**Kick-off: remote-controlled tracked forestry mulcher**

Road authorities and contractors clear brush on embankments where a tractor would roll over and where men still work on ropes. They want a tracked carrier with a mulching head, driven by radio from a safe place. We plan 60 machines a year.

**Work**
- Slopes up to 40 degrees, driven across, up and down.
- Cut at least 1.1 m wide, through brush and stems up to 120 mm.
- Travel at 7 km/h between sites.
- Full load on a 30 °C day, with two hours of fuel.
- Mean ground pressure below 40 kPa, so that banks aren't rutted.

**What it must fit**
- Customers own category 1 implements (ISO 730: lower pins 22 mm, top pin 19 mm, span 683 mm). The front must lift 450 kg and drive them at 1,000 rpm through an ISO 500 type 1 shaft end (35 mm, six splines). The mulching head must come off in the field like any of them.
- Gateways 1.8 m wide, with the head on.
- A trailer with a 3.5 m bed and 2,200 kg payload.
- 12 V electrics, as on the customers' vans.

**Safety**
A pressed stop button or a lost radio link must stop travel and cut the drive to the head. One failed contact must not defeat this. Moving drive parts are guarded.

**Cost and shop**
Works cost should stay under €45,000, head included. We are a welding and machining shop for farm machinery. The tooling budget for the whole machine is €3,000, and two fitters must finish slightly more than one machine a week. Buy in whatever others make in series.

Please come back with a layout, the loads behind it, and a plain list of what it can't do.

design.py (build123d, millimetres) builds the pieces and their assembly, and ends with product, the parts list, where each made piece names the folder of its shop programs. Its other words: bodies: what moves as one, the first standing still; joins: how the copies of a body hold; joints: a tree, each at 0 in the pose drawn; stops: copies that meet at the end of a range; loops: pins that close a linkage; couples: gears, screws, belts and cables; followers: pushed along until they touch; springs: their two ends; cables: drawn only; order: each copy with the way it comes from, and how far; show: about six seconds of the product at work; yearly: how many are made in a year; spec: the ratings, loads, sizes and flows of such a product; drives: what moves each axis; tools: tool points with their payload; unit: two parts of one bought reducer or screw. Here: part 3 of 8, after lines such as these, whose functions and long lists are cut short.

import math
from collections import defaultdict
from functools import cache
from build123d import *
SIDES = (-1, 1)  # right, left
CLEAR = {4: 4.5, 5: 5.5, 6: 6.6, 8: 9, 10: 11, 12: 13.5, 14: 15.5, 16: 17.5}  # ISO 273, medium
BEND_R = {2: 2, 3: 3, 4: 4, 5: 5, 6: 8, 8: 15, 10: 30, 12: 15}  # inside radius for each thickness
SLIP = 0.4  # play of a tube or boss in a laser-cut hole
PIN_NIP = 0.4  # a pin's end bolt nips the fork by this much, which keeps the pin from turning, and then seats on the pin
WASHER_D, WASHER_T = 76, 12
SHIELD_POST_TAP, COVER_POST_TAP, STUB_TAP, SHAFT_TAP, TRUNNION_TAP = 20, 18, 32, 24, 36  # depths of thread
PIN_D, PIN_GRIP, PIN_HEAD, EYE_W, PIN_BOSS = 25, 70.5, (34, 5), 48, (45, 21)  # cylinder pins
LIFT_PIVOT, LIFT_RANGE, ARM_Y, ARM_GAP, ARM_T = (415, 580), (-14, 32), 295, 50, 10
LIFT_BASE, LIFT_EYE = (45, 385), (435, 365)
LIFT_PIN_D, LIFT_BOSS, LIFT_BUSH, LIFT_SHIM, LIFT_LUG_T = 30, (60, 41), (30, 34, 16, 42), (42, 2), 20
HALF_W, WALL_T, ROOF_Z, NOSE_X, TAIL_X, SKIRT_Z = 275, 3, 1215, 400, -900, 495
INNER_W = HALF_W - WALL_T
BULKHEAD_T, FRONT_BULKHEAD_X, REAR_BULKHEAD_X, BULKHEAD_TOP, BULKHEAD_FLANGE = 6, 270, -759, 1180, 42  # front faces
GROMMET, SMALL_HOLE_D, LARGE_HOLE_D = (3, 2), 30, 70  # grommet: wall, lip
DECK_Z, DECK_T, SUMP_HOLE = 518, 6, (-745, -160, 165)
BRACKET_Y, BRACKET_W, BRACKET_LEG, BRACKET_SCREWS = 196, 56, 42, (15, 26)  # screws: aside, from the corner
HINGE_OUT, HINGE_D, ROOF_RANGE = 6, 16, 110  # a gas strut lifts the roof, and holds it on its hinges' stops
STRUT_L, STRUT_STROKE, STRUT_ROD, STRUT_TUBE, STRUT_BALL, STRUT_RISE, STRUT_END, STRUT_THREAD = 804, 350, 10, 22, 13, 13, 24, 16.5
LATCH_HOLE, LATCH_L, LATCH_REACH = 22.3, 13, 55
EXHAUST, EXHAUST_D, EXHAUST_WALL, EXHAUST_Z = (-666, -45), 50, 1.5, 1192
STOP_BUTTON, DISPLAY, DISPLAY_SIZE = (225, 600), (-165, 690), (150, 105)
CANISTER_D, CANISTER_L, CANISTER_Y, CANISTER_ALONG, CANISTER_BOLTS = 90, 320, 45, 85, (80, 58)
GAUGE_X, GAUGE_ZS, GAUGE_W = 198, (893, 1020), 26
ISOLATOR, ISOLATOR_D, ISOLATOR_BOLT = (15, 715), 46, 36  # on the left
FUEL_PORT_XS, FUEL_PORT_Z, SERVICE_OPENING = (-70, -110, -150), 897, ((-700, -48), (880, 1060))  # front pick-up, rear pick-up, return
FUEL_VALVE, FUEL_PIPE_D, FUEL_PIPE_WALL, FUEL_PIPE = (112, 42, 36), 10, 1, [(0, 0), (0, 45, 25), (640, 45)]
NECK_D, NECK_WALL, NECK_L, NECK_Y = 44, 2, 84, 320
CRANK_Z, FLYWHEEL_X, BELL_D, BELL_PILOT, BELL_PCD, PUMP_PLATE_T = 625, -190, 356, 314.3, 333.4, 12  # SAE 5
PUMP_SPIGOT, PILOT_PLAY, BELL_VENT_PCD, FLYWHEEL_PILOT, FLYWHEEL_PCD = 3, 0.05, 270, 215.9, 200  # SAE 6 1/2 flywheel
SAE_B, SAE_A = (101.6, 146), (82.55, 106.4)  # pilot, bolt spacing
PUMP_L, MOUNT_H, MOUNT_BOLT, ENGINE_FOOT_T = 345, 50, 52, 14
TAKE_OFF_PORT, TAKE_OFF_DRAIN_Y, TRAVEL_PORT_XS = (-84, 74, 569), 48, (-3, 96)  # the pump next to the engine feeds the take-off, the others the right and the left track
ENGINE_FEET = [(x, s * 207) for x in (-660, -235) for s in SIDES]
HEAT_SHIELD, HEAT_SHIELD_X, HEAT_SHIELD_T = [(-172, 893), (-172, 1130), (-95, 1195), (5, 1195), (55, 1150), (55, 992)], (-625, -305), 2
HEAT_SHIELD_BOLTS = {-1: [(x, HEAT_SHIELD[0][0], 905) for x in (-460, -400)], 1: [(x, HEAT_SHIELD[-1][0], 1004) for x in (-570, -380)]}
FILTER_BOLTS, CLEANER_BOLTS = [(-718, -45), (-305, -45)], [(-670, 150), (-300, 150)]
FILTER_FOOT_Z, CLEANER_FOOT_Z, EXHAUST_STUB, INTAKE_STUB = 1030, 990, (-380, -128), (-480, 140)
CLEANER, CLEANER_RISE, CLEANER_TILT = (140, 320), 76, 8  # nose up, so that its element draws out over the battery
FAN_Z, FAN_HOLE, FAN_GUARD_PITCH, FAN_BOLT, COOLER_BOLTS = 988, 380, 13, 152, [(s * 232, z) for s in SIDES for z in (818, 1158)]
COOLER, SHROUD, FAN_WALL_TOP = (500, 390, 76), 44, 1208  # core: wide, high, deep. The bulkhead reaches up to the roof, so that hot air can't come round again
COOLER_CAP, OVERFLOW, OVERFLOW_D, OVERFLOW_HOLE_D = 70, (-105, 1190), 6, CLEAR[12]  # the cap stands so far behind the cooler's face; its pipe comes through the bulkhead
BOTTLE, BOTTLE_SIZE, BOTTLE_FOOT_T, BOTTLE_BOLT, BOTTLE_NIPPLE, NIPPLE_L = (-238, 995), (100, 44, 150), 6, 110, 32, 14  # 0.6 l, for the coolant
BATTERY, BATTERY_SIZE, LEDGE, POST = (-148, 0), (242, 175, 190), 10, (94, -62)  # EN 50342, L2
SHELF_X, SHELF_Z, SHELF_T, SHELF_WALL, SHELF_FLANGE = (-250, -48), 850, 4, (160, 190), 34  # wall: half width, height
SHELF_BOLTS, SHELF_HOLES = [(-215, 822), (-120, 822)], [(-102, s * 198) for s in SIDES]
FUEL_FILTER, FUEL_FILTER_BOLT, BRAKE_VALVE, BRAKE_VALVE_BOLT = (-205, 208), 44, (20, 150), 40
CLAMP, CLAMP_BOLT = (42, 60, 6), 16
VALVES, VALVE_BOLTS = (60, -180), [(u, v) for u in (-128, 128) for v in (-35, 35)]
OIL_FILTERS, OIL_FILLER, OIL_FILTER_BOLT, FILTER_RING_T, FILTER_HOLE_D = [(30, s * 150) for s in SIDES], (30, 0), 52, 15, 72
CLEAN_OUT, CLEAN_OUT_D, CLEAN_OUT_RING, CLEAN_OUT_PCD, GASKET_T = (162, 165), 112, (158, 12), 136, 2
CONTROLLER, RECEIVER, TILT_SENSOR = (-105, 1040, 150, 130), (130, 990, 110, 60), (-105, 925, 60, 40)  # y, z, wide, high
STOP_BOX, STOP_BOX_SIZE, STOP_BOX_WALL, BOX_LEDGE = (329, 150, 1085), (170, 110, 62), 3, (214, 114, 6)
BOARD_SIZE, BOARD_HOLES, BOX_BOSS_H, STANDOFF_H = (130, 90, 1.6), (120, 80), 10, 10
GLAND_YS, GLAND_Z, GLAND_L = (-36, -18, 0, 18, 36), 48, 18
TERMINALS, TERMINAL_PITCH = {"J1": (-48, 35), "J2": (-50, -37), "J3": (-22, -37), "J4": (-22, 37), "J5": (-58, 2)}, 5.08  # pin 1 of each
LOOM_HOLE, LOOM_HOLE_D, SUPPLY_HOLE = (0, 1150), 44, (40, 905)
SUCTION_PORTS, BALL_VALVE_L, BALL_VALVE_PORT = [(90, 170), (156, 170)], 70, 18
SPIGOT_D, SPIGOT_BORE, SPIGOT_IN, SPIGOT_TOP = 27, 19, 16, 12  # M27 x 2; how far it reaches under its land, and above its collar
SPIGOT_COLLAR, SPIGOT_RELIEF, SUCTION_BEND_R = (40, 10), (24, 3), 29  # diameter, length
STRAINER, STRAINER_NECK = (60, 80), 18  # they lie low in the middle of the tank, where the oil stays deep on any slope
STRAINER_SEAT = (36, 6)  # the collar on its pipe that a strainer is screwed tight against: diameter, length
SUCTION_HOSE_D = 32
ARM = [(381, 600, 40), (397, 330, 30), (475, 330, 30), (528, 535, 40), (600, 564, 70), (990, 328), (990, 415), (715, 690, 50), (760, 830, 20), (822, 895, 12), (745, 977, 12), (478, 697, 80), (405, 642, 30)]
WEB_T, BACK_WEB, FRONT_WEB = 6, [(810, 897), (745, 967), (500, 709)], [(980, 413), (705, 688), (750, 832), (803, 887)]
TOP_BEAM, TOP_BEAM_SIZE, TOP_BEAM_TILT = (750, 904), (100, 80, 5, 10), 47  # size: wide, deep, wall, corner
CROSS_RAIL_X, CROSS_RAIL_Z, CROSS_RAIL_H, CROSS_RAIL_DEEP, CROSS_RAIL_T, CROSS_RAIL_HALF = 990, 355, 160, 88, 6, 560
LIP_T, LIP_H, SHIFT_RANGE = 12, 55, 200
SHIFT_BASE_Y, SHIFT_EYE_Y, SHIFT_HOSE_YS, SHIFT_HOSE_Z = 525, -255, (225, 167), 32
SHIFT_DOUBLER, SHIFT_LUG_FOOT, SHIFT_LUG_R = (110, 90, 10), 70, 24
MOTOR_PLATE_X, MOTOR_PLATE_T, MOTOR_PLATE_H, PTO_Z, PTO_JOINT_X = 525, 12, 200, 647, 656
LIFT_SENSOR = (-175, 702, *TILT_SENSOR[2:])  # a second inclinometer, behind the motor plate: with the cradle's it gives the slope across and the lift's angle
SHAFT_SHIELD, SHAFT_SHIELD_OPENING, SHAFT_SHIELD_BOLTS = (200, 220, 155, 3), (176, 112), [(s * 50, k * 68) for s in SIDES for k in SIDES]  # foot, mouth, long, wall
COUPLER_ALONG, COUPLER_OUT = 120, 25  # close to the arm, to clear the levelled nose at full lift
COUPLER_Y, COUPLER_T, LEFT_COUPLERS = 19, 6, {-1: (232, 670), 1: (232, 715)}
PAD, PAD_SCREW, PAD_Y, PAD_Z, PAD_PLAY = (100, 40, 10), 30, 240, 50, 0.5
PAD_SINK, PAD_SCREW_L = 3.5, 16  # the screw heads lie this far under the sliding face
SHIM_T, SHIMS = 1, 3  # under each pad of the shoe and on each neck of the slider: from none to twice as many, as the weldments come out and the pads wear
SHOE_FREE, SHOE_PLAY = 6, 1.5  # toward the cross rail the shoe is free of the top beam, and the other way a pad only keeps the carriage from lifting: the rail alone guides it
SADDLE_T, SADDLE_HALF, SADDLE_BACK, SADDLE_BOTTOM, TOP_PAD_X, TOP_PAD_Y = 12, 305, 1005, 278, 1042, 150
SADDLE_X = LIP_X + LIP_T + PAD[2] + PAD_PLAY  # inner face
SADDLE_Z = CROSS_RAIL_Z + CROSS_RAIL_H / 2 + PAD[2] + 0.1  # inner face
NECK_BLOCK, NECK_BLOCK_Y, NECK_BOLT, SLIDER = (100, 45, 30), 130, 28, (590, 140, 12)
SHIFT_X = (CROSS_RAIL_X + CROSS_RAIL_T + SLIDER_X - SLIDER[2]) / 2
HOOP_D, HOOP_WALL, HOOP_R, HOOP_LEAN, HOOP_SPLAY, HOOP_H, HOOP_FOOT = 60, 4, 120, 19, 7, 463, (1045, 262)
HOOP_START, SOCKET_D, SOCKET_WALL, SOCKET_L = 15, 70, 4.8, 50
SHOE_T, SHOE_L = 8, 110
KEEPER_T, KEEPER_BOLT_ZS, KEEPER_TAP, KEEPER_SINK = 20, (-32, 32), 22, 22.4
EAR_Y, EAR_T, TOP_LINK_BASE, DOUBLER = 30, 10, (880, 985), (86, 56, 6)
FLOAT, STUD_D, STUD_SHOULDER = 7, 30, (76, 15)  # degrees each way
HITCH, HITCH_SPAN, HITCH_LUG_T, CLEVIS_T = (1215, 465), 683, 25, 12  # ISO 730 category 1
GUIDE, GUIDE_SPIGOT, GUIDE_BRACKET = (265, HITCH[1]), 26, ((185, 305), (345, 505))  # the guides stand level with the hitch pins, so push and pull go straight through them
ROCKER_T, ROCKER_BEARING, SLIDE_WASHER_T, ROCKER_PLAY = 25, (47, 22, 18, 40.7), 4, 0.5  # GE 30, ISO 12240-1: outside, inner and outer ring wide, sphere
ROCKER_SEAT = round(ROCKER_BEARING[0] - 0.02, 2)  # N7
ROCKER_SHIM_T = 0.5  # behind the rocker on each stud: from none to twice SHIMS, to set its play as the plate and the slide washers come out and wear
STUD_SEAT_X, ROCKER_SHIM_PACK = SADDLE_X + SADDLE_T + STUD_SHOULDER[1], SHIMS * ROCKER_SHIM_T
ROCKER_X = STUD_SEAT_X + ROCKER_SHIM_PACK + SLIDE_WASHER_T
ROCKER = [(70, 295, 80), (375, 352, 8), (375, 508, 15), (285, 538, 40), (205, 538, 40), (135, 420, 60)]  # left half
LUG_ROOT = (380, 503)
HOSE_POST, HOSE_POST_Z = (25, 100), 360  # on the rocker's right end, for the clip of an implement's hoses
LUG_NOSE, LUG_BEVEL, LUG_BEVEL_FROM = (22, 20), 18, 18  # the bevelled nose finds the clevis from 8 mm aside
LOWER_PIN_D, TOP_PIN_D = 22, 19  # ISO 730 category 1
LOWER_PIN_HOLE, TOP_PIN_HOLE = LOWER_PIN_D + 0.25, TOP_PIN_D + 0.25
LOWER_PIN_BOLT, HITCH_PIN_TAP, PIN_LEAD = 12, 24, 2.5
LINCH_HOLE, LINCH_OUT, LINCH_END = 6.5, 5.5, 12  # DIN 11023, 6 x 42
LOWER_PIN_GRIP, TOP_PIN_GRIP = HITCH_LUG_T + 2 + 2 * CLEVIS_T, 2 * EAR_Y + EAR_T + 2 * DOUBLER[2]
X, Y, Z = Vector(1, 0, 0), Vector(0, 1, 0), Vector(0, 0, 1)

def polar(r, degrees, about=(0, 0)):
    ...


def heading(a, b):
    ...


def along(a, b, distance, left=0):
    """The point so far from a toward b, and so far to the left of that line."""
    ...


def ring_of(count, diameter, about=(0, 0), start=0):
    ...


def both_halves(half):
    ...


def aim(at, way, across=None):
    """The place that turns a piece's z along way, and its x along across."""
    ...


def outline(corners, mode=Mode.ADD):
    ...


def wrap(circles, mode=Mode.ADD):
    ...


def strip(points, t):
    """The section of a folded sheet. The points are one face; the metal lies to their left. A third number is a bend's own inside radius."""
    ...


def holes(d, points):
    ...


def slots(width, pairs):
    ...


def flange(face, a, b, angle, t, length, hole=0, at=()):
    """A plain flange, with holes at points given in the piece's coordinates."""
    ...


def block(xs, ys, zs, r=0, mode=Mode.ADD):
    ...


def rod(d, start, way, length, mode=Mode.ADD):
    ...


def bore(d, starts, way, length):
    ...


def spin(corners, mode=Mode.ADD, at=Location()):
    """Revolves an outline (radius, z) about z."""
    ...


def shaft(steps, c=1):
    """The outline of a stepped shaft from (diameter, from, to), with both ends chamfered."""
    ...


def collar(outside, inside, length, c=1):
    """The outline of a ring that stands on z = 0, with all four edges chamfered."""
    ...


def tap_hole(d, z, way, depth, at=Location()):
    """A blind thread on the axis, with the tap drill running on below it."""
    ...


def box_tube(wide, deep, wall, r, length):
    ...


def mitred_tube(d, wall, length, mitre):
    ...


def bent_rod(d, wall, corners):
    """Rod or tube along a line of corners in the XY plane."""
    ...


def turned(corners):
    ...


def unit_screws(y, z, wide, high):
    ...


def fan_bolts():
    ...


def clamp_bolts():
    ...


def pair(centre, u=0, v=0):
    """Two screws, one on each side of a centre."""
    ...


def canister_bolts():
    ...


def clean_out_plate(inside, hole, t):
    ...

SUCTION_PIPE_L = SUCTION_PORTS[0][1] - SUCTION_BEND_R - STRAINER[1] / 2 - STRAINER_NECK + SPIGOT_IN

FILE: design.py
def make_suction_pipe():
    """Drawn from its welded end."""
    (across, t), (neck, relief), seat = STRAINER_SEAT, SPIGOT_RELIEF, SUCTION_PIPE_L - SPIGOT_IN
    with BuildPart() as part:
        spin(shaft([(SPIGOT_D, 0, seat - t), (across, seat - t, seat), (neck, seat, seat + relief), (SPIGOT_D, seat + relief, SUCTION_PIPE_L)], 1.3))
        bore(SPIGOT_BORE, [(0, 0, 0)], Z, SUCTION_PIPE_L)
    return part.part


def pump_plate_blank():
    with BuildPart() as part:
        with BuildSketch(Plane.XY.offset(-PUMP_SPIGOT)):
            Circle(BELL_D / 2)
            holes(SAE_B[0] + PILOT_PLAY, [(0, 0)])  # SAE B pilot
            holes(12, ring_of(2, SAE_B[1]))
            holes(CLEAR[10], ring_of(8, BELL_PCD, start=22.5))  # SAE 5 bolt circle
            holes(CLEAR[6], ring_of(4, BELL_VENT_PCD))  # they vent and drain the flywheel housing
        extrude(amount=PUMP_SPIGOT + PUMP_PLATE_T)
    return part.part


def make_pump_plate():
    r = (BELL_PILOT - PILOT_PLAY) / 2
    with BuildPart() as part:  # its spigot centres the pump in the engine's SAE 5 register
        add(pump_plate_blank())
        spin([(r - 0.5, -PUMP_SPIGOT), (r, 0.5 - PUMP_SPIGOT), (r, 0), (BELL_D, 0), (BELL_D, -PUMP_SPIGOT)], Mode.SUBTRACT)
    return part.part


def make_heat_shield():
    with BuildPart() as part:  # keeps chips off the exhaust, and its heat off the air cleaner and the leads
        with BuildSketch(Plane.YZ.offset(HEAT_SHIELD_X[0])):
            strip(HEAT_SHIELD, HEAT_SHIELD_T)
        extrude(amount=HEAT_SHIELD_X[1] - HEAT_SHIELD_X[0])
        for s, bolts in HEAT_SHIELD_BOLTS.items():
            bore(CLEAR[8], bolts, Y * s, HEAT_SHIELD_T)
    return part.part


def make_battery_shelf():
    gap, (half, high) = BEND_R[SHELF_T] + SHELF_T, SHELF_WALL
    rear, front, edge = SHELF_X[0] + gap, SHELF_X[1] - gap, INNER_W - gap
    top, under = Plane.XY.offset(SHELF_Z), Plane((0, 0, SHELF_Z - SHELF_T), X, -Z)
    with BuildPart() as part:
        with BuildSketch(top):
            outline([(rear, -edge), (front, -edge), (front, edge), (rear, edge)])
            holes(LARGE_HOLE_D, SHELF_HOLES)
            holes(CLEAR[8], clamp_bolts())
            holes(CLEAR[6], pair(FUEL_FILTER, v=FUEL_FILTER_BOLT))
        extrude(amount=-SHELF_T)
        flange(under, (rear, -half), (rear, half), 90, SHELF_T, high)  # shields the battery from the engine
        flange(top, (front, edge - 20), (front, 20 - edge), 90, SHELF_T, 18)
        for s in SIDES:
            flange(top, *[(rear + 10, s * edge), (front - 44, s * edge)][::s], 90, SHELF_T, SHELF_FLANGE, CLEAR[6], [(x, s * INNER_W, z) for x, z in SHELF_BOLTS])
    return part.part


def box_ears():
    return pair((0, 0), STOP_BOX_SIZE[0] / 2 + 11)


def make_box_ledge():
    long, deep, t = BOX_LEDGE
    back = STOP_BOX[0] - FRONT_BULKHEAD_X
    with BuildPart() as part:
        with BuildSketch():
            outline(both_halves([(long / 2, back), (long / 2, -20, 10), (60, back - deep, 10)]))
            holes(6, box_ears())
        extrude(amount=-t)
    return part.part


def make_battery_frame():
    long, wide, _ = BATTERY_SIZE
    with BuildPart() as part:
        with BuildSketch():
            RectangleRounded(long + 4 * CLAMP_BOLT, wide + 10, 6)
            RectangleRounded(long + SLIP, wide + SLIP, 3, mode=Mode.SUBTRACT)
            holes(8, [(y - BATTERY[1], 0) for _, y in clamp_bolts()])
        extrude(amount=LEDGE)
    return part.part

def make_battery_clamp():
    long, wide, t = CLAMP
    with BuildPart() as part:  # lies on the frame and on the battery's ledge
        with BuildSketch():
            with Locations((CLAMP_BOLT + 1 - long / 2, 0)):
                RectangleRounded(long, wide, 6)
            holes(CLEAR[8], [(0, 0)])
        extrude(amount=t)
    return part.part


def make_stop_relay_board():
    with BuildPart() as part:
        with BuildSketch():
            Rectangle(*BOARD_SIZE[:2])
            with GridLocations(*BOARD_HOLES, 2, 2):
                Circle(4.3 / 2, mode=Mode.SUBTRACT)
            holes(3, pair((TERMINALS["J1"][0] + 6, TERMINALS["J1"][1]), v=6.2))  # for the battery socket's pegs
        extrude(amount=BOARD_SIZE[2])
    return part.part


# ======== Bought units in the housing, by their outsides

def make_engine():
    foot = DECK_Z + MOUNT_H
    with BuildPart() as part:
        block((-690, -290), (-105, 105), (402, 540), 20)  # deep sump
        block((-700, -265), (-118, 118), (525, 900), 12)  # crankcase
        block((-695, -280), (-108, 108), (890, 985), 8)  # head
        block((-680, -295), (-85, 55), (975, FILTER_FOOT_Z - 8), 14)  # rocker cover
        block((-722, -690), (-130, 150), (560, 800), 10)  # gear case
        rod(130, (-737, 0, CRANK_Z), X, 23)  # crank pulley
        rod(BELL_D, (FLYWHEEL_X, 0, CRANK_Z), -X, 80)
        rod(92, (-560, -160, 680), X, 190)  # starter
        rod(50, (-480, -185, 742), X, 110)
        rod(122, (-625, -170, 825), X, 140)  # alternator
        block((-620, -430), (110, 215), (720, 830), 10)  # injection pump, on the cool side
        block((-345, -295), (-235, -110), (770, 790), 4)
        rod(76, (-320, -218, 790), Z, 110)  # oil filter, changed from above
        for s in SIDES:  # manifolds
            rod(56, (-310, s * 128, 945), -X, 330 + 20 * s)
        for x, y, z in HEAT_SHIELD_BOLTS[-1]:
            rod(18, (x, y, z), Y, 70)
        rod(46, (*INTAKE_STUB, 945), Z, CLEANER_FOOT_Z - 945)
        rod(46, (*EXHAUST_STUB, 945), Z, FILTER_FOOT_Z - 30 - 945)
        for x, y in ENGINE_FEET:
            block((x - 30, x + 30), sorted((y * 0.55, y * 1.15)), (foot, foot + ENGINE_FOOT_T))
        bore(CLEAR[12], [(*p, foot) for p in ENGINE_FEET], Z, ENGINE_FOOT_T)
        rod(BELL_PILOT, (FLYWHEEL_X, 0, CRANK_Z), -X, 40, Mode.SUBTRACT)
        rod(FLYWHEEL_PILOT + PILOT_PLAY, (FLYWHEEL_X, 0, CRANK_Z), -X, 45, Mode.SUBTRACT)
        for s, bolts in HEAT_SHIELD_BOLTS.items():
            bore(8, bolts, Y * -s, 16)
        for bolts, z in ((FILTER_BOLTS, FILTER_FOOT_Z), (CLEANER_BOLTS, CLEANER_FOOT_Z)):
            for x, y in bolts:
                block((x - 15, x + 30), (y - 25, y + 25), (z - 50, z))
            bore(8, [(*p, z) for p in bolts], -Z, 20)
        bore(10, [(FLYWHEEL_X, *p) for p in ring_of(8, BELL_PCD, (0, CRANK_Z), 22.5)], -X, 25)
        bore(8, [(FLYWHEEL_X - 45, *p) for p in ring_of(6, FLYWHEEL_PCD, (0, CRANK_Z))], -X, 20)
    return part.part


def make_exhaust_filter():
    (rear, y), (front, _) = FILTER_BOLTS
    with BuildPart() as part:
        block((rear - 12, front + 12), (y - 25, y + 25), (0, 6))
        rod(146, (rear + 20, y, 76), X, front - rear - 40)
        rod(46, (*EXHAUST_STUB, -30), Z, 120)
        for x in (-600, -450):  # V-band clamps
            rod(151, (x, y, 76), X, 14)
        rod(EXHAUST_D - 2 * EXHAUST_WALL - SLIP, (*EXHAUST, 120), Z, EXHAUST_Z - FILTER_FOOT_Z - 92)
        rod(EXHAUST_D, (*EXHAUST, 120), Z, EXHAUST_Z - FILTER_FOOT_Z - 120)
        rod(EXHAUST_D - 7, (*EXHAUST, 130), Z, 80, Mode.SUBTRACT)
        bore(CLEAR[8], [(*p, 0) for p in FILTER_BOLTS], Z, 6)
    return part.part


def make_air_cleaner():
    ((rear, y), (front, _)), (d, long), way = CLEANER_BOLTS, CLEANER, slant(CLEANER_TILT)
    start = Vector(rear + 25, y, CLEANER_RISE)
    with BuildPart() as part:
        block((rear - 12, front + 12), (y - 25, y + 25), (0, 6))
        rod(d, start, way, long)
        rod(d + 7, start + way * (long - 60), way, 30)  # rim of the cap
        for s in SIDES:  # its clips
            rod(10, start + way * (long - 70) + Y * s * (d / 2 + 2), way, 55)
        for x in (rear + 45, front - 130):  # saddles
            block((x, x + 30), (y - 25, y + 25), (0, CLEANER_RISE))
        rod(46, (*INTAKE_STUB, 0), Z, CLEANER_RISE)
        rod(50, (rear + 85, y, 100), Z, 70)
        rod(110, (rear + 85, y, 168), Z, 45)  # spinning pre-filter
        bore(CLEAR[8], [(*p, 0) for p in CLEANER_BOLTS], Z, 6)
    return part.part


def make_flywheel_coupling():
    with BuildPart() as part:
        spin([(11.1, 0), (FLYWHEEL_PILOT / 2, 0), (FLYWHEEL_PILOT / 2, 6), (75, 6), (70, 26), (28, 26), (28, 40), (11.1, 40)])
        bore(CLEAR[8], [(*p, 0) for p in ring_of(6, FLYWHEEL_PCD)], Z, 6)
    return part.part


def two_bolt_flange(sae, t, hole):
    with BuildSketch() as flat:
        wrap([(-sae[1] / 2, 0, 15), (0, 0, sae[0] / 2 + 8), (sae[1] / 2, 0, 15), (0, 0, sae[0] / 2 + 8)])
        holes(hole, ring_of(2, sae[1]))
    extrude(flat.sketch, t)


def make_triple_pump():
    with BuildPart() as part:
        two_bolt_flange(SAE_B, 16, CLEAR[12])
        rod(SAE_B[0], (0, 0, 0), -Z, 9)
        rod(22.2, (0, 0, 0), -Z, 46)  # 13-tooth spline, drawn plain
        rod(112, (0, 0, 10), Z, PUMP_L - 20)
        for k in range(3):
            z = 24 + k * 105
            block((-58, 58), (-68, 72), (z, z + 92), 8)
            block((-30, 30), (65, 100), (z + 25, z + 70), 4)  # swash-plate control
            rod(32, (-62, 86, z + 47), X, 124)
        for s in SIDES:  # flange elbows, which lead the take-off hoses down and forward
            x, y, z = TAKE_OFF_PORT
            mouth, way = Vector(s * y, z - CRANK_Z, x - FLYWHEEL_X - PUMP_PLATE_T), (Z - Y).normalized()
            rod(30, mouth, -way, 38)
            rod(26, mouth - way * 24, X * -s, 25)
        block((-66, 66), (-52, 52), (PUMP_L - 18, PUMP_L))
        rod(SAE_A[0] + 0.1, (0, 0, PUMP_L), -Z, 8, Mode.SUBTRACT)
        rod(16, (0, 0, PUMP_L), -Z, 24, Mode.SUBTRACT)  # through drive
        bore(10, [(*p, PUMP_L) for p in ring_of(2, SAE_A[1])], -Z, 18)
    return part.part


def make_gear_pump():
    with BuildPart() as part:
        two_bolt_flange(SAE_A, 12, CLEAR[10])
        rod(SAE_A[0], (0, 0, 0), -Z, 6)
        rod(15.9, (0, 0, 0), -Z, 22)  # 9-tooth spline, drawn plain
        block((-38, 38), (-46, 46), (6, 72), 6)
    return part.part


def make_mount_foot():
    with BuildPart() as part:  # its cup catches the engine at the end of the rubber's travel
        with BuildSketch():
            wrap([(-MOUNT_BOLT, 0, 12), (0, 0, 38.5), (MOUNT_BOLT, 0, 12), (0, 0, 38.5)])
            holes(CLEAR[8], pair((0, 0), MOUNT_BOLT))
        extrude(amount=3)
        spin([(36, 3), (38.5, 3), (38.5, MOUNT_H - 9), (36, MOUNT_H - 9)])
    return part.part


def make_mount_rubber():
    return turned([(0, 3), (36, 3), (36, MOUNT_H - 9), (30, MOUNT_H - 3), (9.4, MOUNT_H - 3), (9.4, MOUNT_H - 13), (0, MOUNT_H - 13)])


def make_mount_top():
    return turned([(0, MOUNT_H - 13), (9.4, MOUNT_H - 13), (9.4, MOUNT_H - 3), (37.2, MOUNT_H - 3), (37.2, MOUNT_H), (6, MOUNT_H), (6, MOUNT_H - 12), (0, MOUNT_H - 12)])


def make_cooler():
    wide, high, deep = COOLER
    with BuildPart() as part:
        block((-SHROUD - deep, 0), (-wide / 2, wide / 2), (-high / 2, high / 2), 4)
        rod(FAN_HOLE, (0, 0, 0), -X, SHROUD, Mode.SUBTRACT)  # shroud
        for z in range(-165, 166, 30):  # air ways between the tubes
            block((-SHROUD - deep, 8 - SHROUD), (25 - wide / 2, wide / 2 - 25), (z - 9, z + 9), mode=Mode.SUBTRACT)
        bore(8, [(0, y, z - FAN_Z) for y, z in COOLER_BOLTS], -X, 14)
        bore(12, [(0, y, z - FAN_Z) for y, z in fan_bolts() + pair(BOTTLE, v=BOTTLE_BOLT)], -X, 8)
        spin([(0, 0), (16, 0), (16, 13), (25, 13), (25, 22, 3), (0, 22)], at=Pos(-COOLER_CAP, OVERFLOW[0], high / 2))  # filler neck and pressure cap
        rod(OVERFLOW_D, (-COOLER_CAP, OVERFLOW[0], OVERFLOW[1] - FAN_Z), X, COOLER_CAP + BULKHEAD_T + NIPPLE_L)
    return part.part


def make_coolant_bottle():
    long, wide, high = BOTTLE_SIZE
    with BuildPart() as part:
        with BuildSketch(Plane.YZ):
            SlotOverall(2 * BOTTLE_BOLT + 24, 24, 90)
            holes(CLEAR[6], pair((0, 0), v=BOTTLE_BOLT))
        extrude(amount=BOTTLE_FOOT_T)
        block((BOTTLE_FOOT_T, BOTTLE_FOOT_T + long), (-wide / 2, wide / 2), (-high / 2, high / 2), 8)
        spin([(0, 0), (13, 0), (13, 6), (17, 6), (17, 20, 3), (0, 20)], at=Pos(long - 20, 0, high / 2))  # vented cap
        rod(OVERFLOW_D, (BOTTLE_NIPPLE, 0, high / 2), Z, NIPPLE_L)  # the top of its dip tube
    return part.part


def make_fan_motor():
    with BuildPart() as part:
        with BuildSketch():
            for turn in (45, -45):
                SlotOverall(2 * math.sqrt(2) * FAN_BOLT + 24, 24, turn)
            for r in range(FAN_HOLE // 2, 60, -FAN_GUARD_PITCH):  # the guard's rings
                add(Face(Wire.make_circle(r + 1.5), [Wire.make_circle(r - 1.5)]))
            holes(CLEAR[6], [(y, z - FAN_Z) for y, z in fan_bolts()])
        extrude(amount=6)
        spin([(0, -36), (6, -36), (6, -12), (55, -12), (55, 14, 5), (0, 14)])
    return part.part


def make_fan():
    with BuildPart() as part:
        spin([(6.05, -12.2), (45, -12.2), (62, -14), (62, -44), (0, -44), (0, -36.2), (6.05, -36.2)])
        blade = Pos(120, 0, -29) * Rot(24, 0, 0) * Solid.make_box(128, 66, 3, Plane((-64, -33, -1.5)))
        with PolarLocations(0, 7):
            add(blade)
    return part.part


def make_battery():
    long, wide, high = BATTERY_SIZE
    with BuildPart() as part:
        block((-long / 2, long / 2), (-wide / 2, wide / 2), (0, high), 4)
        for s in SIDES:
            block(sorted((s * (long / 2 - LEDGE), s * long)), (-45, 45), (LEDGE, high - 40), mode=Mode.SUBTRACT)
            block(sorted((s * (POST[0] - 26), s * long)), (-wide, -36), (high - 22, high), mode=Mode.SUBTRACT)
            rod(18, (s * POST[0], POST[1], high - 22), Z, 19)
    return part.part


def make_battery_terminal():
    with BuildPart() as part:
        spin([(0, 19.5), (9, 19.5), (9, 2), (14, 2), (14, 24), (0, 24)])
        block((-8, 8), (-24, -10), (4, 18), 2)  # clamping screw
    return part.part


def make_fused_terminal():
    with BuildPart() as part:
        add(make_battery_terminal())
        block((-22, 50), (-22, 22), (23, 44), 3)
    return part.part


VALVE_XS = range(-88, 89, 44)


def make_valve_block():
    with BuildPart() as part:
        block((-142, 142), (-50, 50), (0, 10))
        block((-112, 112), (-45, 45), (5, 80), 3)
        for x in VALVE_XS:
            block((x - 20, x + 20), (-32, 32), (78, 125), 3)
            rod(36, (x, -78, 103), Y, 156)  # two proportional coils
            rod(24, (x, -45, 45), -Y, 16)  # pressure compensator
        rod(32, (VALVE_XS[-1], 45, 40), Y, 22)  # unloader
        bore(CLEAR[6], [(*p, 0) for p in VALVE_BOLTS], Z, 10)
    return part.part


def make_brake_valve():
    with BuildPart() as part:
        block((-BRAKE_VALVE_BOLT - 10, BRAKE_VALVE_BOLT + 10), (-20, 20), (0, 10))
        block((-28, 28), (-25, 25), (0, 55), 2)
        rod(36, (0, 25, 32), Y, 45)  # coil
        bore(CLEAR[6], [(*p, 0) for p in pair((0, 0), BRAKE_VALVE_BOLT)], Z, 10)
    return part.part


FUEL_VALVE_RISE = 8  # of its middle, above its bolts


def make_fuel_valve():
    long, high, deep = FUEL_VALVE
    bolts = [(x - FUEL_PORT_XS[1], 0, 0) for x in FUEL_PORT_XS]
    with BuildPart() as part:
        block((-long / 2, long / 2), (FUEL_VALVE_RISE - high / 2, FUEL_VALVE_RISE + high / 2), (0, deep), 3)
        bore(8.2, bolts, Z, deep)
        bore(22, [(x, y, GAUGE_H) for x, y, _ in bolts], Z, deep)
    return part.part


def make_fuel_filter():
    with BuildPart() as part:
        block((-15, 15), (-FUEL_FILTER_BOLT - 9, FUEL_FILTER_BOLT + 9), (0, 4))
        spin([(0, 2), (28, 2), (28, 45), (33, 45), (33, 150), (35, 150), (35, 180, 6), (0, 180)])  # lift pump, water bowl, element
        bore(CLEAR[6], [(*p, 0) for p in pair((0, 0), v=FUEL_FILTER_BOLT)], Z, 4)
    return part.part


def make_isolator():
    with BuildPart() as part:
        with BuildSketch():
            wrap([(-ISOLATOR_BOLT, 0, 11), (0, 0, 28), (ISOLATOR_BOLT, 0, 11), (0, 0, 28)])
            holes(CLEAR[6], pair((0, 0), ISOLATOR_BOLT))
        extrude(amount=5)
        rod(ISOLATOR_D, (0, 0, 0), -Z, 40)
        for y in (-13, 13):  # studs
            rod(10, (0, y, -40), -Z, 16)
        rod(30, (0, 0, 5), Z, 14)
        block((-24, 24), (-6, 6), (15, 36), 3)  # key
    return part.part


def make_ball_valve():
    floor, r = -BALL_VALVE_PORT, SUCTION_HOSE_D / 2
    with BuildPart() as part:
        spin([(SPIGOT_D / 2, 0), (20, 0), (20, -18), (23, -20), (23, -50), (r, -52), (r, -BALL_VALVE_L), (9.5, -BALL_VALVE_L), (9.5, floor), (SPIGOT_D / 2, floor)])
        rod(10, (0, 20, -35), Y, 14)
        block((-8, 8), (32, 36), (-105, -27), 1)  # lever, open
    return part.part


def make_suction_strainer():
    r, long = STRAINER[0] / 2, STRAINER[1]
    with BuildPart() as part:  # drawn without its mesh
        spin([(SPIGOT_D / 2, -STRAINER_NECK), (18, -STRAINER_NECK), (18, 0), (r, 0), (r, long), (0, long), (0, long - 3), (r - 2, long - 3), (r - 2, 3), (SPIGOT_D / 2, 3)])
        for turn in (0, 90):
            add(Rot(0, 0, turn) * Solid.make_box(70, 24, long - 16, Plane((-35, -12, 8))), mode=Mode.SUBTRACT)
    return part.part


def make_clean_out_cover():
    return clean_out_plate(0, CLEAR[6], 4)


def make_clean_out_gasket():
    return clean_out_plate(CLEAN_OUT_D, CLEAR[6], GASKET_T * 1.2)  # drawn before it is squeezed


def board_screws():
    return [(s * BOARD_HOLES[0] / 2, k * BOARD_HOLES[1] / 2) for s in SIDES for k in SIDES]


def lid_screws():
    return [(s * (STOP_BOX_SIZE[0] / 2 - 7), k * (STOP_BOX_SIZE[1] / 2 - 7)) for s in SIDES for k in SIDES]


def make_stop_box():
    (long, wide, high), wall = STOP_BOX_SIZE, STOP_BOX_WALL
    with BuildPart() as part:
        with BuildSketch():
            RectangleRounded(long + 42, 30, 6)
            holes(CLEAR[6], box_ears())
        extrude(amount=5)
        with BuildSketch():
            RectangleRounded(long, wide, 7)
        extrude(amount=high)
        block((wall - long / 2, long / 2 - wall), (wall - wide / 2, wide / 2 - wall), (wall, high), mode=Mode.SUBTRACT)
        for points, top, deep in ((board_screws(), BOX_BOSS_H, 9), (lid_screws(), high, 12)):
            for p in points:
                rod(11, (*p, 0), Z, top)
            bore(4, [(*p, top) for p in points], -Z, deep)
        for y in GLAND_YS:
            rod(15, (-long / 2, y, GLAND_Z), -X, GLAND_L)
        bore(10.5, [(wall - long / 2, y, GLAND_Z) for y in GLAND_YS], -X, GLAND_L + wall)
    return part.part


def make_stop_box_lid():
    with BuildPart() as part:
        with BuildSketch():
            RectangleRounded(*STOP_BOX_SIZE[:2], 7)
            holes(CLEAR[4], lid_screws())
        extrude(amount=4)
    return part.part


def make_oil_filter():
    with BuildPart() as part:
        with BuildSketch():
            wrap([(-OIL_FILTER_BOLT, 0, 12), (0, 0, 44), (OIL_FILTER_BOLT, 0, 12), (0, 0, 44)])
            holes(CLEAR[8], ring_of(2, 2 * OIL_FILTER_BOLT))
        extrude(amount=10)
        spin([(0, -320), (16, -320), (16, -200), (35, -200, 10), (35, 5), (40, 5), (40, 48, 8), (0, 48)])  # its diffuser ends deep in the oil
    return part.part


def screw_cap(d, high, thread, length):
    with BuildPart() as part:
        spin([(0, -length), (thread / 2, -length), (thread / 2, 0), (d / 2 - 4, 0), (d / 2 - 4, high * 0.5), (d / 2, high * 0.55), (d / 2, high, 3), (0, high)])
        bore(8, [(*p, high * 0.5) for p in ring_of(6, d + 4)], Z, high)
    return part.part


def make_oil_breather():
    return screw_cap(56, 40, 16, 18)


def make_park_cap():
    return screw_cap(58, 36, 12, 15)


def make_roof_knob():
    with BuildPart() as part:  # drawn from the roof's face
        add(Pos(0, 0, 4.1) * screw_cap(54, 22, 12, LATCH_L + 4.3))
        bore(6, [(0, 0, -LATCH_L - 0.2)], Z, 12)
    return part.part


def make_latch_housing():
    return turned([(6.05, -LATCH_L), (11, -LATCH_L), (11, 0), (14, 0), (14, 4), (6.05, 4)])


def make_latch_cam():
    foot, nose = -LATCH_L - 0.2, -2 * WALL_T
    with BuildPart() as part:  # it reaches under the tail panel's flange
        with BuildSketch(Plane.XZ):
            outline([(-10, foot), (18, foot), (26, nose), (LATCH_REACH, nose), (LATCH_REACH, nose - 3), (27.5, nose - 3), (19.5, foot - 3), (-10, foot - 3)])
        extrude(amount=9, both=True)
        bore(CLEAR[6], [(0, 0, foot)], -Z, 3)
    return part.part


def make_fuel_cap():
    with BuildPart() as part:
        rod(NECK_D - 2 * NECK_WALL + 1, (0, 0, 0), -Z, 16)  # squeezed in the neck
        block((-30, 30), (-42, 42), (0, 10), 4)
        block((-9, 9), (-36, 36), (6, 18), 3)  # flip lever
    return part.part


GAUGE_H = 16


def make_level_gauge():
    half = (GAUGE_ZS[1] - GAUGE_ZS[0]) / 2
    with BuildPart() as part:
        with BuildSketch():
            RectangleRounded(GAUGE_W, 2 * half + 28, 6)
            holes(8.2, [(0, s * half) for s in SIDES])
        extrude(amount=GAUGE_H)
        block((-9, 9), (16 - half, half - 16), (8, GAUGE_H + 7), 3)
    return part.part


def make_gauge_bolt():
    with BuildPart() as part:
        add(make_flange_bolt(8, GAUGE_H + 10))
        rod(3.5, (0, 0, -4), -Z, GAUGE_H + 10, Mode.SUBTRACT)
    return part.part


def electronic_unit(wide, high, deep):
    with BuildPart() as part:
        with BuildSketch():
            RectangleRounded(wide + 36, min(high, 40), 5)
            holes(CLEAR[6], unit_screws(0, 0, wide, high))
        extrude(amount=5)
        block((-wide / 2, wide / 2), (-high / 2, high / 2), (0, deep), 4)
    return part.part


def make_controller():
    with BuildPart() as part:
        add(electronic_unit(*CONTROLLER[2:], 42))
        block((-55, 55), (15, 50), (40, 58), 2)  # keyed socket
    return part.part


def make_receiver():
    return electronic_unit(*RECEIVER[2:], 40)


def make_tilt_sensor():
    return electronic_unit(*TILT_SENSOR[2:], 22)


def make_display():
    with BuildPart() as part:
        add(electronic_unit(*DISPLAY_SIZE, 24))
        block((-60, 60), (-38, 38), (23, 25), mode=Mode.SUBTRACT)
        rod(24, (0, 0, 0), -Z, 14)  # socket
    return part.part


def make_antenna():
    return turned([(0, -20), (6, -20), (6, 0), (38, 0), (38, 8), (28, 17, 8), (0, 17)])


def make_beacon_base():
    return turned([(0, -20), (6, -20), (6, 0), (44, 0), (44, 20), (0, 20)])


def make_beacon_lens():
    return turned([(0, 20), (46, 20), (44, 37, 5), (0, 37)])


def make_stop_button():
    with BuildPart() as part:
        spin([(0, -13), (11, -13), (11, 0), (14.75, 0), (14.75, 11), (9, 11), (9, 20), (20, 20), (20, 39, 9), (0, 39)])
        block((-7, 7), (-8, 8), (-47, -13))  # contacts
    return part.part


def make_stop_button_nut():
    return turned(collar(29, 22, 6, 0.3))


def make_exhaust_clamp():
    with BuildPart() as part:
        spin(collar(EXHAUST_D + 3, EXHAUST_D, 30, 0.3))
        rod(8, (EXHAUST_D / 2 + 4, -9, 15), Y, 18)  # screw housing
    return part.part


def hinge_leaf():
    """The leaf on the nose, without its knuckles. Both leaves are drawn from the roof's front edge."""
    aside, down = BRACKET_SCREWS
    with BuildPart() as part:
        block((0, HINGE_OUT), (-BRACKET_W / 2, BRACKET_W / 2), (-BRACKET_LEG, -3))
        bore(CLEAR[6], [(0, s * aside, -down) for s in SIDES], X, HINGE_OUT)
    return part.part


def make_roof_bracket():
    centre, half = Vector(HINGE_OUT, 0, HINGE_OUT), BRACKET_W / 2
    stop = [polar(r, 180 - ROOF_RANGE, (HINGE_OUT, HINGE_OUT)) for r in (HINGE_D / 2 + 0.5, 20)]
    with BuildPart() as part:
        add(hinge_leaf())
        with BuildSketch(Plane.XZ):  # the stop that the open leaf leans on
            outline([(HINGE_OUT, -16), (22, -2), (22, 14), stop[1], stop[0], (HINGE_OUT, HINGE_OUT), (HINGE_OUT - 4, -3)])
        extrude(amount=half, both=True)
        rod(HINGE_D, centre - Y * half, Y, BRACKET_W)
        rod(HINGE_D + 1, centre - Y * half / 2, Y, half, Mode.SUBTRACT)
        rod(7, centre - Y * half, Y, BRACKET_W)  # pin
    return part.part


def make_roof_leaf():
    aside, down = BRACKET_SCREWS
    centre, half = Vector(HINGE_OUT, 0, HINGE_OUT), BRACKET_W / 4 - 0.1
    with BuildPart() as part:
        block((-BRACKET_LEG, -3), (-BRACKET_W / 2, BRACKET_W / 2), (0, HINGE_OUT))
        block((-4, HINGE_OUT), (-half, half), (0.5, HINGE_OUT))
        rod(HINGE_D, centre - Y * half, Y, 2 * half)
        rod(7.1, centre - Y * half, Y, 2 * half, Mode.SUBTRACT)
        bore(CLEAR[6], [(-down, s * aside, 0) for s in SIDES], Z, HINGE_OUT)
    return part.part


def strut_socket(way):
    """A ball socket over the origin, with its shank along way."""
    centre = Z * STRUT_RISE
    rod(20, centre - Z * 4, Z, STRUT_BALL)
    rod(13, centre + way * 8, way, STRUT_END - 8)
    add(Pos(centre) * Solid.make_sphere(STRUT_BALL / 2 + 0.1), mode=Mode.SUBTRACT)


def make_strut_stud():
    with BuildPart() as part:
        hexagon(11, 4.5)
        shank(8, STRUT_THREAD)
        rod(7, (0, 0, 0), Z, STRUT_RISE)
        with Locations((0, 0, STRUT_RISE)):
            Sphere(STRUT_BALL / 2)
    return part.part


def make_strut_tube():
    long = STRUT_STROKE + 53
    with BuildPart() as part:
        strut_socket(X)
        rod(STRUT_TUBE, (STRUT_END, 0, STRUT_RISE), X, long)
        rod(STRUT_ROD + 0.2, (STRUT_END + 6, 0, STRUT_RISE), X, long, Mode.SUBTRACT)
    return part.part


def make_strut_rod():
    with BuildPart() as part:
        strut_socket(-X)
        rod(STRUT_ROD, (-STRUT_END, 0, STRUT_RISE), -X, STRUT_L - STRUT_STROKE - 2 * STRUT_END - 8)
    return part.part


def make_manual_canister():
    r, half = CANISTER_D / 2, CANISTER_L / 2
    with BuildPart() as part:
        rod(CANISTER_D - 6, (0, 50 - half, r + 4), Y, CANISTER_L - 50)
        rod(CANISTER_D, (0, -half, r + 4), Y, 62)  # screw lid
        bore(7, [(u, -half, v) for u, v in ring_of(12, CANISTER_D + 2, (0, r + 4), 15)], Y, 50)
        for s in SIDES:
            y = s * CANISTER_BOLTS[0]
            block((-CANISTER_BOLTS[1] - 10, CANISTER_BOLTS[1] + 10), (y - 12, y + 12), (0, 5))
            block((-25, 25), (y - 12, y + 12), (0, 20))
        bore(CLEAR[6], [(u - CANISTER_ALONG, y - CANISTER_Y, 0) for u, y in canister_bolts()], Z, 5)
    return part.part


# ======== Lift frame, carriage and hitch

def make_arm_plate():
    with BuildPart() as part:
        with BuildSketch(Plane.XZ):
            outline(ARM)
            holes(LIFT_PIN_D + 0.2, [LIFT_PIVOT])
            holes(PIN_D, [LIFT_EYE])
        extrude(amount=ARM_T / 2, both=True)
    return part.part


def arm_web(points):
    with BuildPart() as part:
        with BuildSketch(Plane.XZ):
            strip(points, WEB_T)
        extrude(amount=ARM_GAP / 2, both=True)
    return part.part


def make_back_web():
    return arm_web(BACK_WEB)


def make_front_web():
    return arm_web(FRONT_WEB)


ARM_INSIDE = ARM_Y - ARM_GAP / 2 - ARM_T


def make_top_beam():
    return box_tube(*TOP_BEAM_SIZE, 2 * ARM_INSIDE)


def make_cross_rail():
    half = CROSS_RAIL_H / 2
    with BuildPart() as part:
        with BuildSketch(Plane.XZ):
            strip([(CROSS_RAIL_DEEP, half), (0, half), (0, -half), (CROSS_RAIL_DEEP, -half)], CROSS_RAIL_T)
        extrude(amount=CROSS_RAIL_HALF, both=True)
        bore(PIN_HEAD[0] + 2, [(SHIFT_X - CROSS_RAIL_X, SHIFT_BASE_Y, half)], -Z, CROSS_RAIL_T)  # the shift cylinder's pin goes in here
        bore(LOOM_HOLE_D, [(0, y, SHIFT_HOSE_Z) for y in SHIFT_HOSE_YS], X, CROSS_RAIL_T)
    return part.part


def make_shift_doubler():
    wide, high, t = SHIFT_DOUBLER
    with BuildPart() as part:
        with BuildSketch(Plane.YZ):
            with Locations((CROSS_RAIL_HALF - wide / 2, 0)):
                RectangleRounded(wide, high, 12)
        extrude(amount=-t)
    return part.part


def make_shift_lug():
    foot = CROSS_RAIL_X + CROSS_RAIL_T - SHIFT_X
    with BuildPart() as part:
        with BuildSketch():
            wrap([(foot, -SHIFT_LUG_FOOT / 2, 0), (0, 0, SHIFT_LUG_R), (foot, SHIFT_LUG_FOOT / 2, 0)])
            holes(PIN_D, [(0, 0)])
        extrude(amount=ARM_T / 2, both=True)
    return part.part


def make_rail_lip():
    with BuildPart() as part:
        with BuildSketch(Plane.YZ):
            Rectangle(2 * CROSS_RAIL_HALF, LIP_H)
        extrude(amount=LIP_T)
    return part.part


def make_motor_plate():
    with BuildPart() as part:
        with BuildSketch(Plane.YZ):
            Rectangle(2 * ARM_INSIDE, MOTOR_PLATE_H)
            holes(SAE_B[0] + 0.2, [(0, 0)])  # SAE B pilot
            holes(CLEAR[12], ring_of(2, SAE_B[1]))
            holes(8, SHAFT_SHIELD_BOLTS)
            holes(CLEAR[16], [(y, z - PTO_Z) for y, z in LEFT_COUPLERS.values()])
            holes(6, [(y, z - PTO_Z) for y, z in unit_screws(*LIFT_SENSOR)])
            slots(70, [((s * 160, -40), (s * 195, -40)) for s in SIDES])
        extrude(amount=MOTOR_PLATE_T)
    return part.part


def make_coupler_bracket():
    with BuildPart() as part:
        with BuildSketch():
            outline(both_halves([(ARM_GAP / 2 - 1, 0), (ARM_GAP / 2 - 1, 9), (34, 12, 3), (34, COUPLER_OUT + 14, 12)]))
            holes(CLEAR[16], [(s * COUPLER_Y, COUPLER_OUT) for s in SIDES])
        extrude(amount=-COUPLER_T)
    return part.part


def pad_screws(points):
    return [(u + s * PAD_SCREW, v) for u, v in points for s in SIDES]


FACE_PADS = [(s * PAD_Y, k * PAD_Z) for s in SIDES for k in SIDES]
NECK_BOLTS = [(s * NECK_BLOCK_Y + k * NECK_BOLT, 0) for s in SIDES for k in SIDES]
PAD_SINK_D = 11.2 + 2 * PAD_SINK  # ISO 10642, M5


def make_wear_pad():
    with BuildPart() as part:
        with BuildSketch():
            RectangleRounded(*PAD[:2], 4)
        extrude(amount=PAD[2])
        with Locations(*[(*p, PAD[2]) for p in pad_screws([(0, 0)])]):
            CounterSinkHole(CLEAR[5] / 2, PAD_SINK_D / 2, counter_sink_angle=90)
    return part.part


def shim(size, hole, apart):
    with BuildPart() as part:
        with BuildSketch():
            RectangleRounded(*size[:2], 4)
            holes(hole, pair((0, 0), apart))
        extrude(amount=SHIM_T)
    return part.part


def make_pad_shim():
    return shim(PAD, CLEAR[5], PAD_SCREW)


def make_neck_shim():
    return shim(NECK_BLOCK, CLEAR[12], NECK_BOLT)


def make_slider():
    with BuildPart() as part:
        with BuildSketch(Plane.YZ):
            RectangleRounded(*SLIDER[:2], 8)
            holes(5, pad_screws(FACE_PADS))
        extrude(amount=-SLIDER[2])
    return part.part


def make_slider_neck():
    long, high, t = NECK_BLOCK
    with BuildPart() as part:  # of flat bar, along z
        with BuildSketch():
            Rectangle(high, t)
        extrude(amount=long / 2, both=True)
        bore(12, [(0, -t / 2, s * NECK_BOLT) for s in SIDES], Y, t)
    return part.part

def make_saddle():
    with BuildPart() as part:
        with BuildSketch(Plane.XZ):
            strip([(SADDLE_BACK, SADDLE_Z), (SADDLE_X, SADDLE_Z), (SADDLE_X, SADDLE_BOTTOM)], SADDLE_T)
        extrude(amount=SADDLE_HALF, both=True)
        for d, points in ((5, pad_screws(FACE_PADS)), (CLEAR[12], NECK_BOLTS), (STUD_D + SLIP, [(0, 0)])):
            bore(d, [(SADDLE_X, y, CROSS_RAIL_Z + z) for y, z in points], X, SADDLE_T)
        bore(5, [(TOP_PAD_X, y, SADDLE_Z) for y, _ in pad_screws([(s * TOP_PAD_Y, 0) for s in SIDES])], Z, SADDLE_T)
    return part.part


STUD_L = ROCKER_SHIM_PACK + ROCKER_T + 2 * SLIDE_WASHER_T + ROCKER_PLAY
STUD_END = STUD_SHOULDER[1] + STUD_L


def make_rocker_stud():
    with BuildPart() as part:
        spin(shaft([(STUD_D, 1 - SADDLE_T, 0), (STUD_SHOULDER[0], 0, STUD_SHOULDER[1]), (STUD_D - 0.05, STUD_SHOULDER[1], STUD_END)]))
        bore(16, [(0, 0, -SADDLE_T)], Z, STUD_END + SADDLE_T)
    return part.part


def make_guide_bracket():
    (inner, outer), (low, high) = GUIDE_BRACKET
    with BuildPart() as part:
        with BuildSketch(Plane.YZ):
            outline([(inner, low, 10), (outer, low, 10), (outer, high, 38), (GUIDE[0] - 28, high, 38), (inner, SADDLE_Z, 30)])
            holes(GUIDE_SPIGOT + SLIP, [GUIDE])
        extrude(amount=STUD_SHOULDER[1] / 2, both=True)
    return part.part


def make_guide_stud():
    foot = 2 - STUD_SHOULDER[1]
    with BuildPart() as part:  # welded from behind its bracket
        spin(shaft([(GUIDE_SPIGOT, foot, 0), (STUD_D - 0.05, 0, STUD_L)]))
        bore(16, [(0, 0, foot)], Z, STUD_L - foot)
    return part.part


def stud_washer(t):
    with BuildPart() as part:
        with BuildSketch():
            Circle(WASHER_D / 2)
            holes(STUD_D + SLIP, [(0, 0)])
        extrude(amount=t)
    return part.part


def make_slide_washer():
    return stud_washer(SLIDE_WASHER_T)  # one on each side of the rocker, on every stud


def make_rocker_shim():
    return stud_washer(ROCKER_SHIM_T)


def make_rocker_bearing_ball():
    _, wide, _, sphere = ROCKER_BEARING
    with BuildPart() as part:
        Sphere(sphere / 2)
        Cylinder(sphere, wide, mode=Mode.INTERSECT)
        Cylinder(STUD_D / 2, wide, mode=Mode.SUBTRACT)
    return part.part


def make_rocker_bearing_ring():
    outside, _, wide, sphere = ROCKER_BEARING
    with BuildPart() as part:
        spin([(r, z - wide / 2) for r, z in collar(outside, STUD_D, wide, 0.6)])
        Sphere(sphere / 2 + 0.05, mode=Mode.SUBTRACT)
    return part.part


HOOP_CORNER = HOOP_FOOT[1] - HOOP_H * math.tan(math.radians(HOOP_SPLAY))
HOOP = both_halves([along((HOOP_FOOT[1], 0), (HOOP_CORNER, HOOP_H), HOOP_START), (HOOP_CORNER, HOOP_H, HOOP_R)])
HOOP_TOP = polar(HOOP_H, 90 + HOOP_LEAN, (HOOP_FOOT[0], SADDLE_Z + SADDLE_T))
SOCKET_MITRE = math.degrees(math.acos(math.cos(math.radians(HOOP_LEAN)) * math.cos(math.radians(HOOP_SPLAY))))


def make_hoop():
    return bent_rod(HOOP_D, HOOP_WALL, HOOP)


def make_hoop_socket():
    return mitred_tube(SOCKET_D, SOCKET_WALL, SOCKET_L, SOCKET_MITRE)


SHOE_U, SHOE_V = (side / 2 + PAD[2] + SHIMS * SHIM_T + play for side, play in zip(TOP_BEAM_SIZE, (SHOE_PLAY, PAD_PLAY)))
SHOE_US = -TOP_BEAM_SIZE[0] / 2 - SHOE_FREE, SHOE_U  # inside its two legs
KEEPER_V = -SHOE_V - KEEPER_T / 2


def shoe_blank():
    rear, front = SHOE_US
    with BuildPart() as part:
        with BuildSketch():
            strip([(rear, KEEPER_V - 16), (rear, SHOE_V), (front, SHOE_V), (front, KEEPER_V - 16)], SHOE_T)
        extrude(amount=SHOE_L / 2, both=True)
        bore(5, [(front, 0, s * PAD_SCREW) for s in SIDES], X, SHOE_T)
        bore(5, [(0, SHOE_V, s * PAD_SCREW) for s in SIDES], Y, SHOE_T)
    return part.part


def keeper_screws():
    return [aim((u + s * SHOE_T, KEEPER_V, z), X * s) for s, u in zip(SIDES, SHOE_US) for z in KEEPER_BOLT_ZS]


def make_shoe():
    with BuildPart() as part:
        add(shoe_blank())
        with Locations(*keeper_screws()):  # flush, to pass the nose at full lift
            CounterSinkHole(CLEAR[10] / 2, KEEPER_SINK / 2, SHOE_T + 1, 90)
    return part.part


def keeper_blank():
    with BuildPart() as part:
        with BuildSketch(Plane.XZ):
            with Locations((sum(SHOE_US) / 2, 0)):
                Rectangle(SHOE_US[1] - SHOE_US[0], SHOE_L)
            holes(5, [(0, s * PAD_SCREW) for s in SIDES])
        extrude(amount=KEEPER_T / 2, both=True)
    return part.part


def make_shoe_keeper():
    with BuildPart() as part:  # closes the shoe round the top beam
        add(keeper_blank())
        for s, u in zip(SIDES, SHOE_US):
            for z in KEEPER_BOLT_ZS:
                tap_hole(10, 0, 1, KEEPER_TAP, aim((u, 0, z), X * -s))
    return part.part


def make_link_ear():
    crown = polar(SHOE_V + SHOE_T, 90 - TOP_BEAM_TILT, TOP_BEAM)
    (x, z), top = HOOP_TOP, TOP_LINK_BASE[1] + 33
    with BuildPart() as part:
        with BuildSketch(Plane.XZ):
            outline([polar(-66, -TOP_BEAM_TILT, crown), polar(58, -TOP_BEAM_TILT, crown), (x - 38, z + 4), (x + 34, z + 4), (TOP_LINK_BASE[0] + 36, top, 33), (778, top, 20)])
            holes(HOOP_D + SLIP, [HOOP_TOP])
            holes(TOP_PIN_HOLE, [TOP_LINK_BASE])
        extrude(amount=EAR_T / 2, both=True)
    return part.part


def make_pin_doubler():
    long, wide, t = DOUBLER
    with BuildPart() as part:
        with BuildSketch():
            SlotCenterPoint(((long - wide) / 2, 0), (0, 0), wide)
            holes(TOP_PIN_HOLE, [(0, 0)])
        extrude(amount=t)
    return part.part


def make_rocker():
    width, r, rise = STUD_D + 2, math.dist(GUIDE, (0, CROSS_RAIL_Z)), heading((0, CROSS_RAIL_Z), GUIDE)
    swing = FLOAT - math.degrees((width - STUD_D - 0.2) / 2 / r)  # the slots' ends stop the float
    with BuildPart() as part:
        with BuildSketch(Plane.YZ):
            outline([(y, z - CROSS_RAIL_Z, *corner) for y, z, *corner in both_halves(ROCKER)])
            holes(ROCKER_SEAT, [(0, 0)])
            for middle in (rise, 180 - rise):
                SlotArc(Edge.make_three_point_arc(*(polar(r, middle + k * swing) for k in (-1, 0, 1))), width, mode=Mode.SUBTRACT)
        extrude(amount=ROCKER_T)
    return part.part


def make_hose_post():
    with BuildPart() as part:
        spin(shaft([(HOSE_POST[0], 0, HOSE_POST[1])]))
        tap_hole(10, HOSE_POST[1], -1, SHIELD_POST_TAP)
    return part.part


def hitch_lug_blank():
    x = ROCKER_X + ROCKER_T
    with BuildPart() as part:
        with BuildSketch(Plane.XZ):
            wrap([(x, LUG_ROOT[0], 0), (HITCH[0] + LUG_NOSE[0], HITCH[1], LUG_NOSE[1]), (*HITCH, 32), (x, LUG_ROOT[1], 0)])
            holes(LOWER_PIN_HOLE, [HITCH])
        extrude(amount=HITCH_LUG_T / 2, both=True)
    return part.part


def make_hitch_lug():
    start, side = HITCH[0] + LUG_BEVEL_FROM, HITCH_LUG_T / 2
    with BuildPart() as part:
        add(hitch_lug_blank())
        with BuildSketch():
            for s in SIDES:
                outline([(start, s * side), polar(35, -s * LUG_BEVEL, (start, s * side)), (start + 35, s * side)])
        extrude(amount=2 * HITCH[1], mode=Mode.SUBTRACT)
    return part.part


def make_lower_pin():
    length = LOWER_PIN_GRIP - PIN_NIP
    with BuildPart() as part:  # a bolt in its end keeps it in: down here, brush would flip a linch pin open
        spin(shaft([(LOWER_PIN_D + 10, -8, 0), (LOWER_PIN_D - 0.1, 0, length)], PIN_LEAD))
        tap_hole(LOWER_PIN_BOLT, length, -1, HITCH_PIN_TAP)
    return part.part


def top_pin_blank():
    return turned(shaft([(TOP_PIN_D + 10, -8, 0), (TOP_PIN_D - 0.1, 0, TOP_PIN_GRIP + LINCH_OUT + LINCH_END)], PIN_LEAD))


def make_top_pin():
    with BuildPart() as part:
        add(top_pin_blank())
        bore(LINCH_HOLE, [(TOP_PIN_D, 0, TOP_PIN_GRIP + LINCH_OUT)], -X, 2 * TOP_PIN_D)
    return part.part
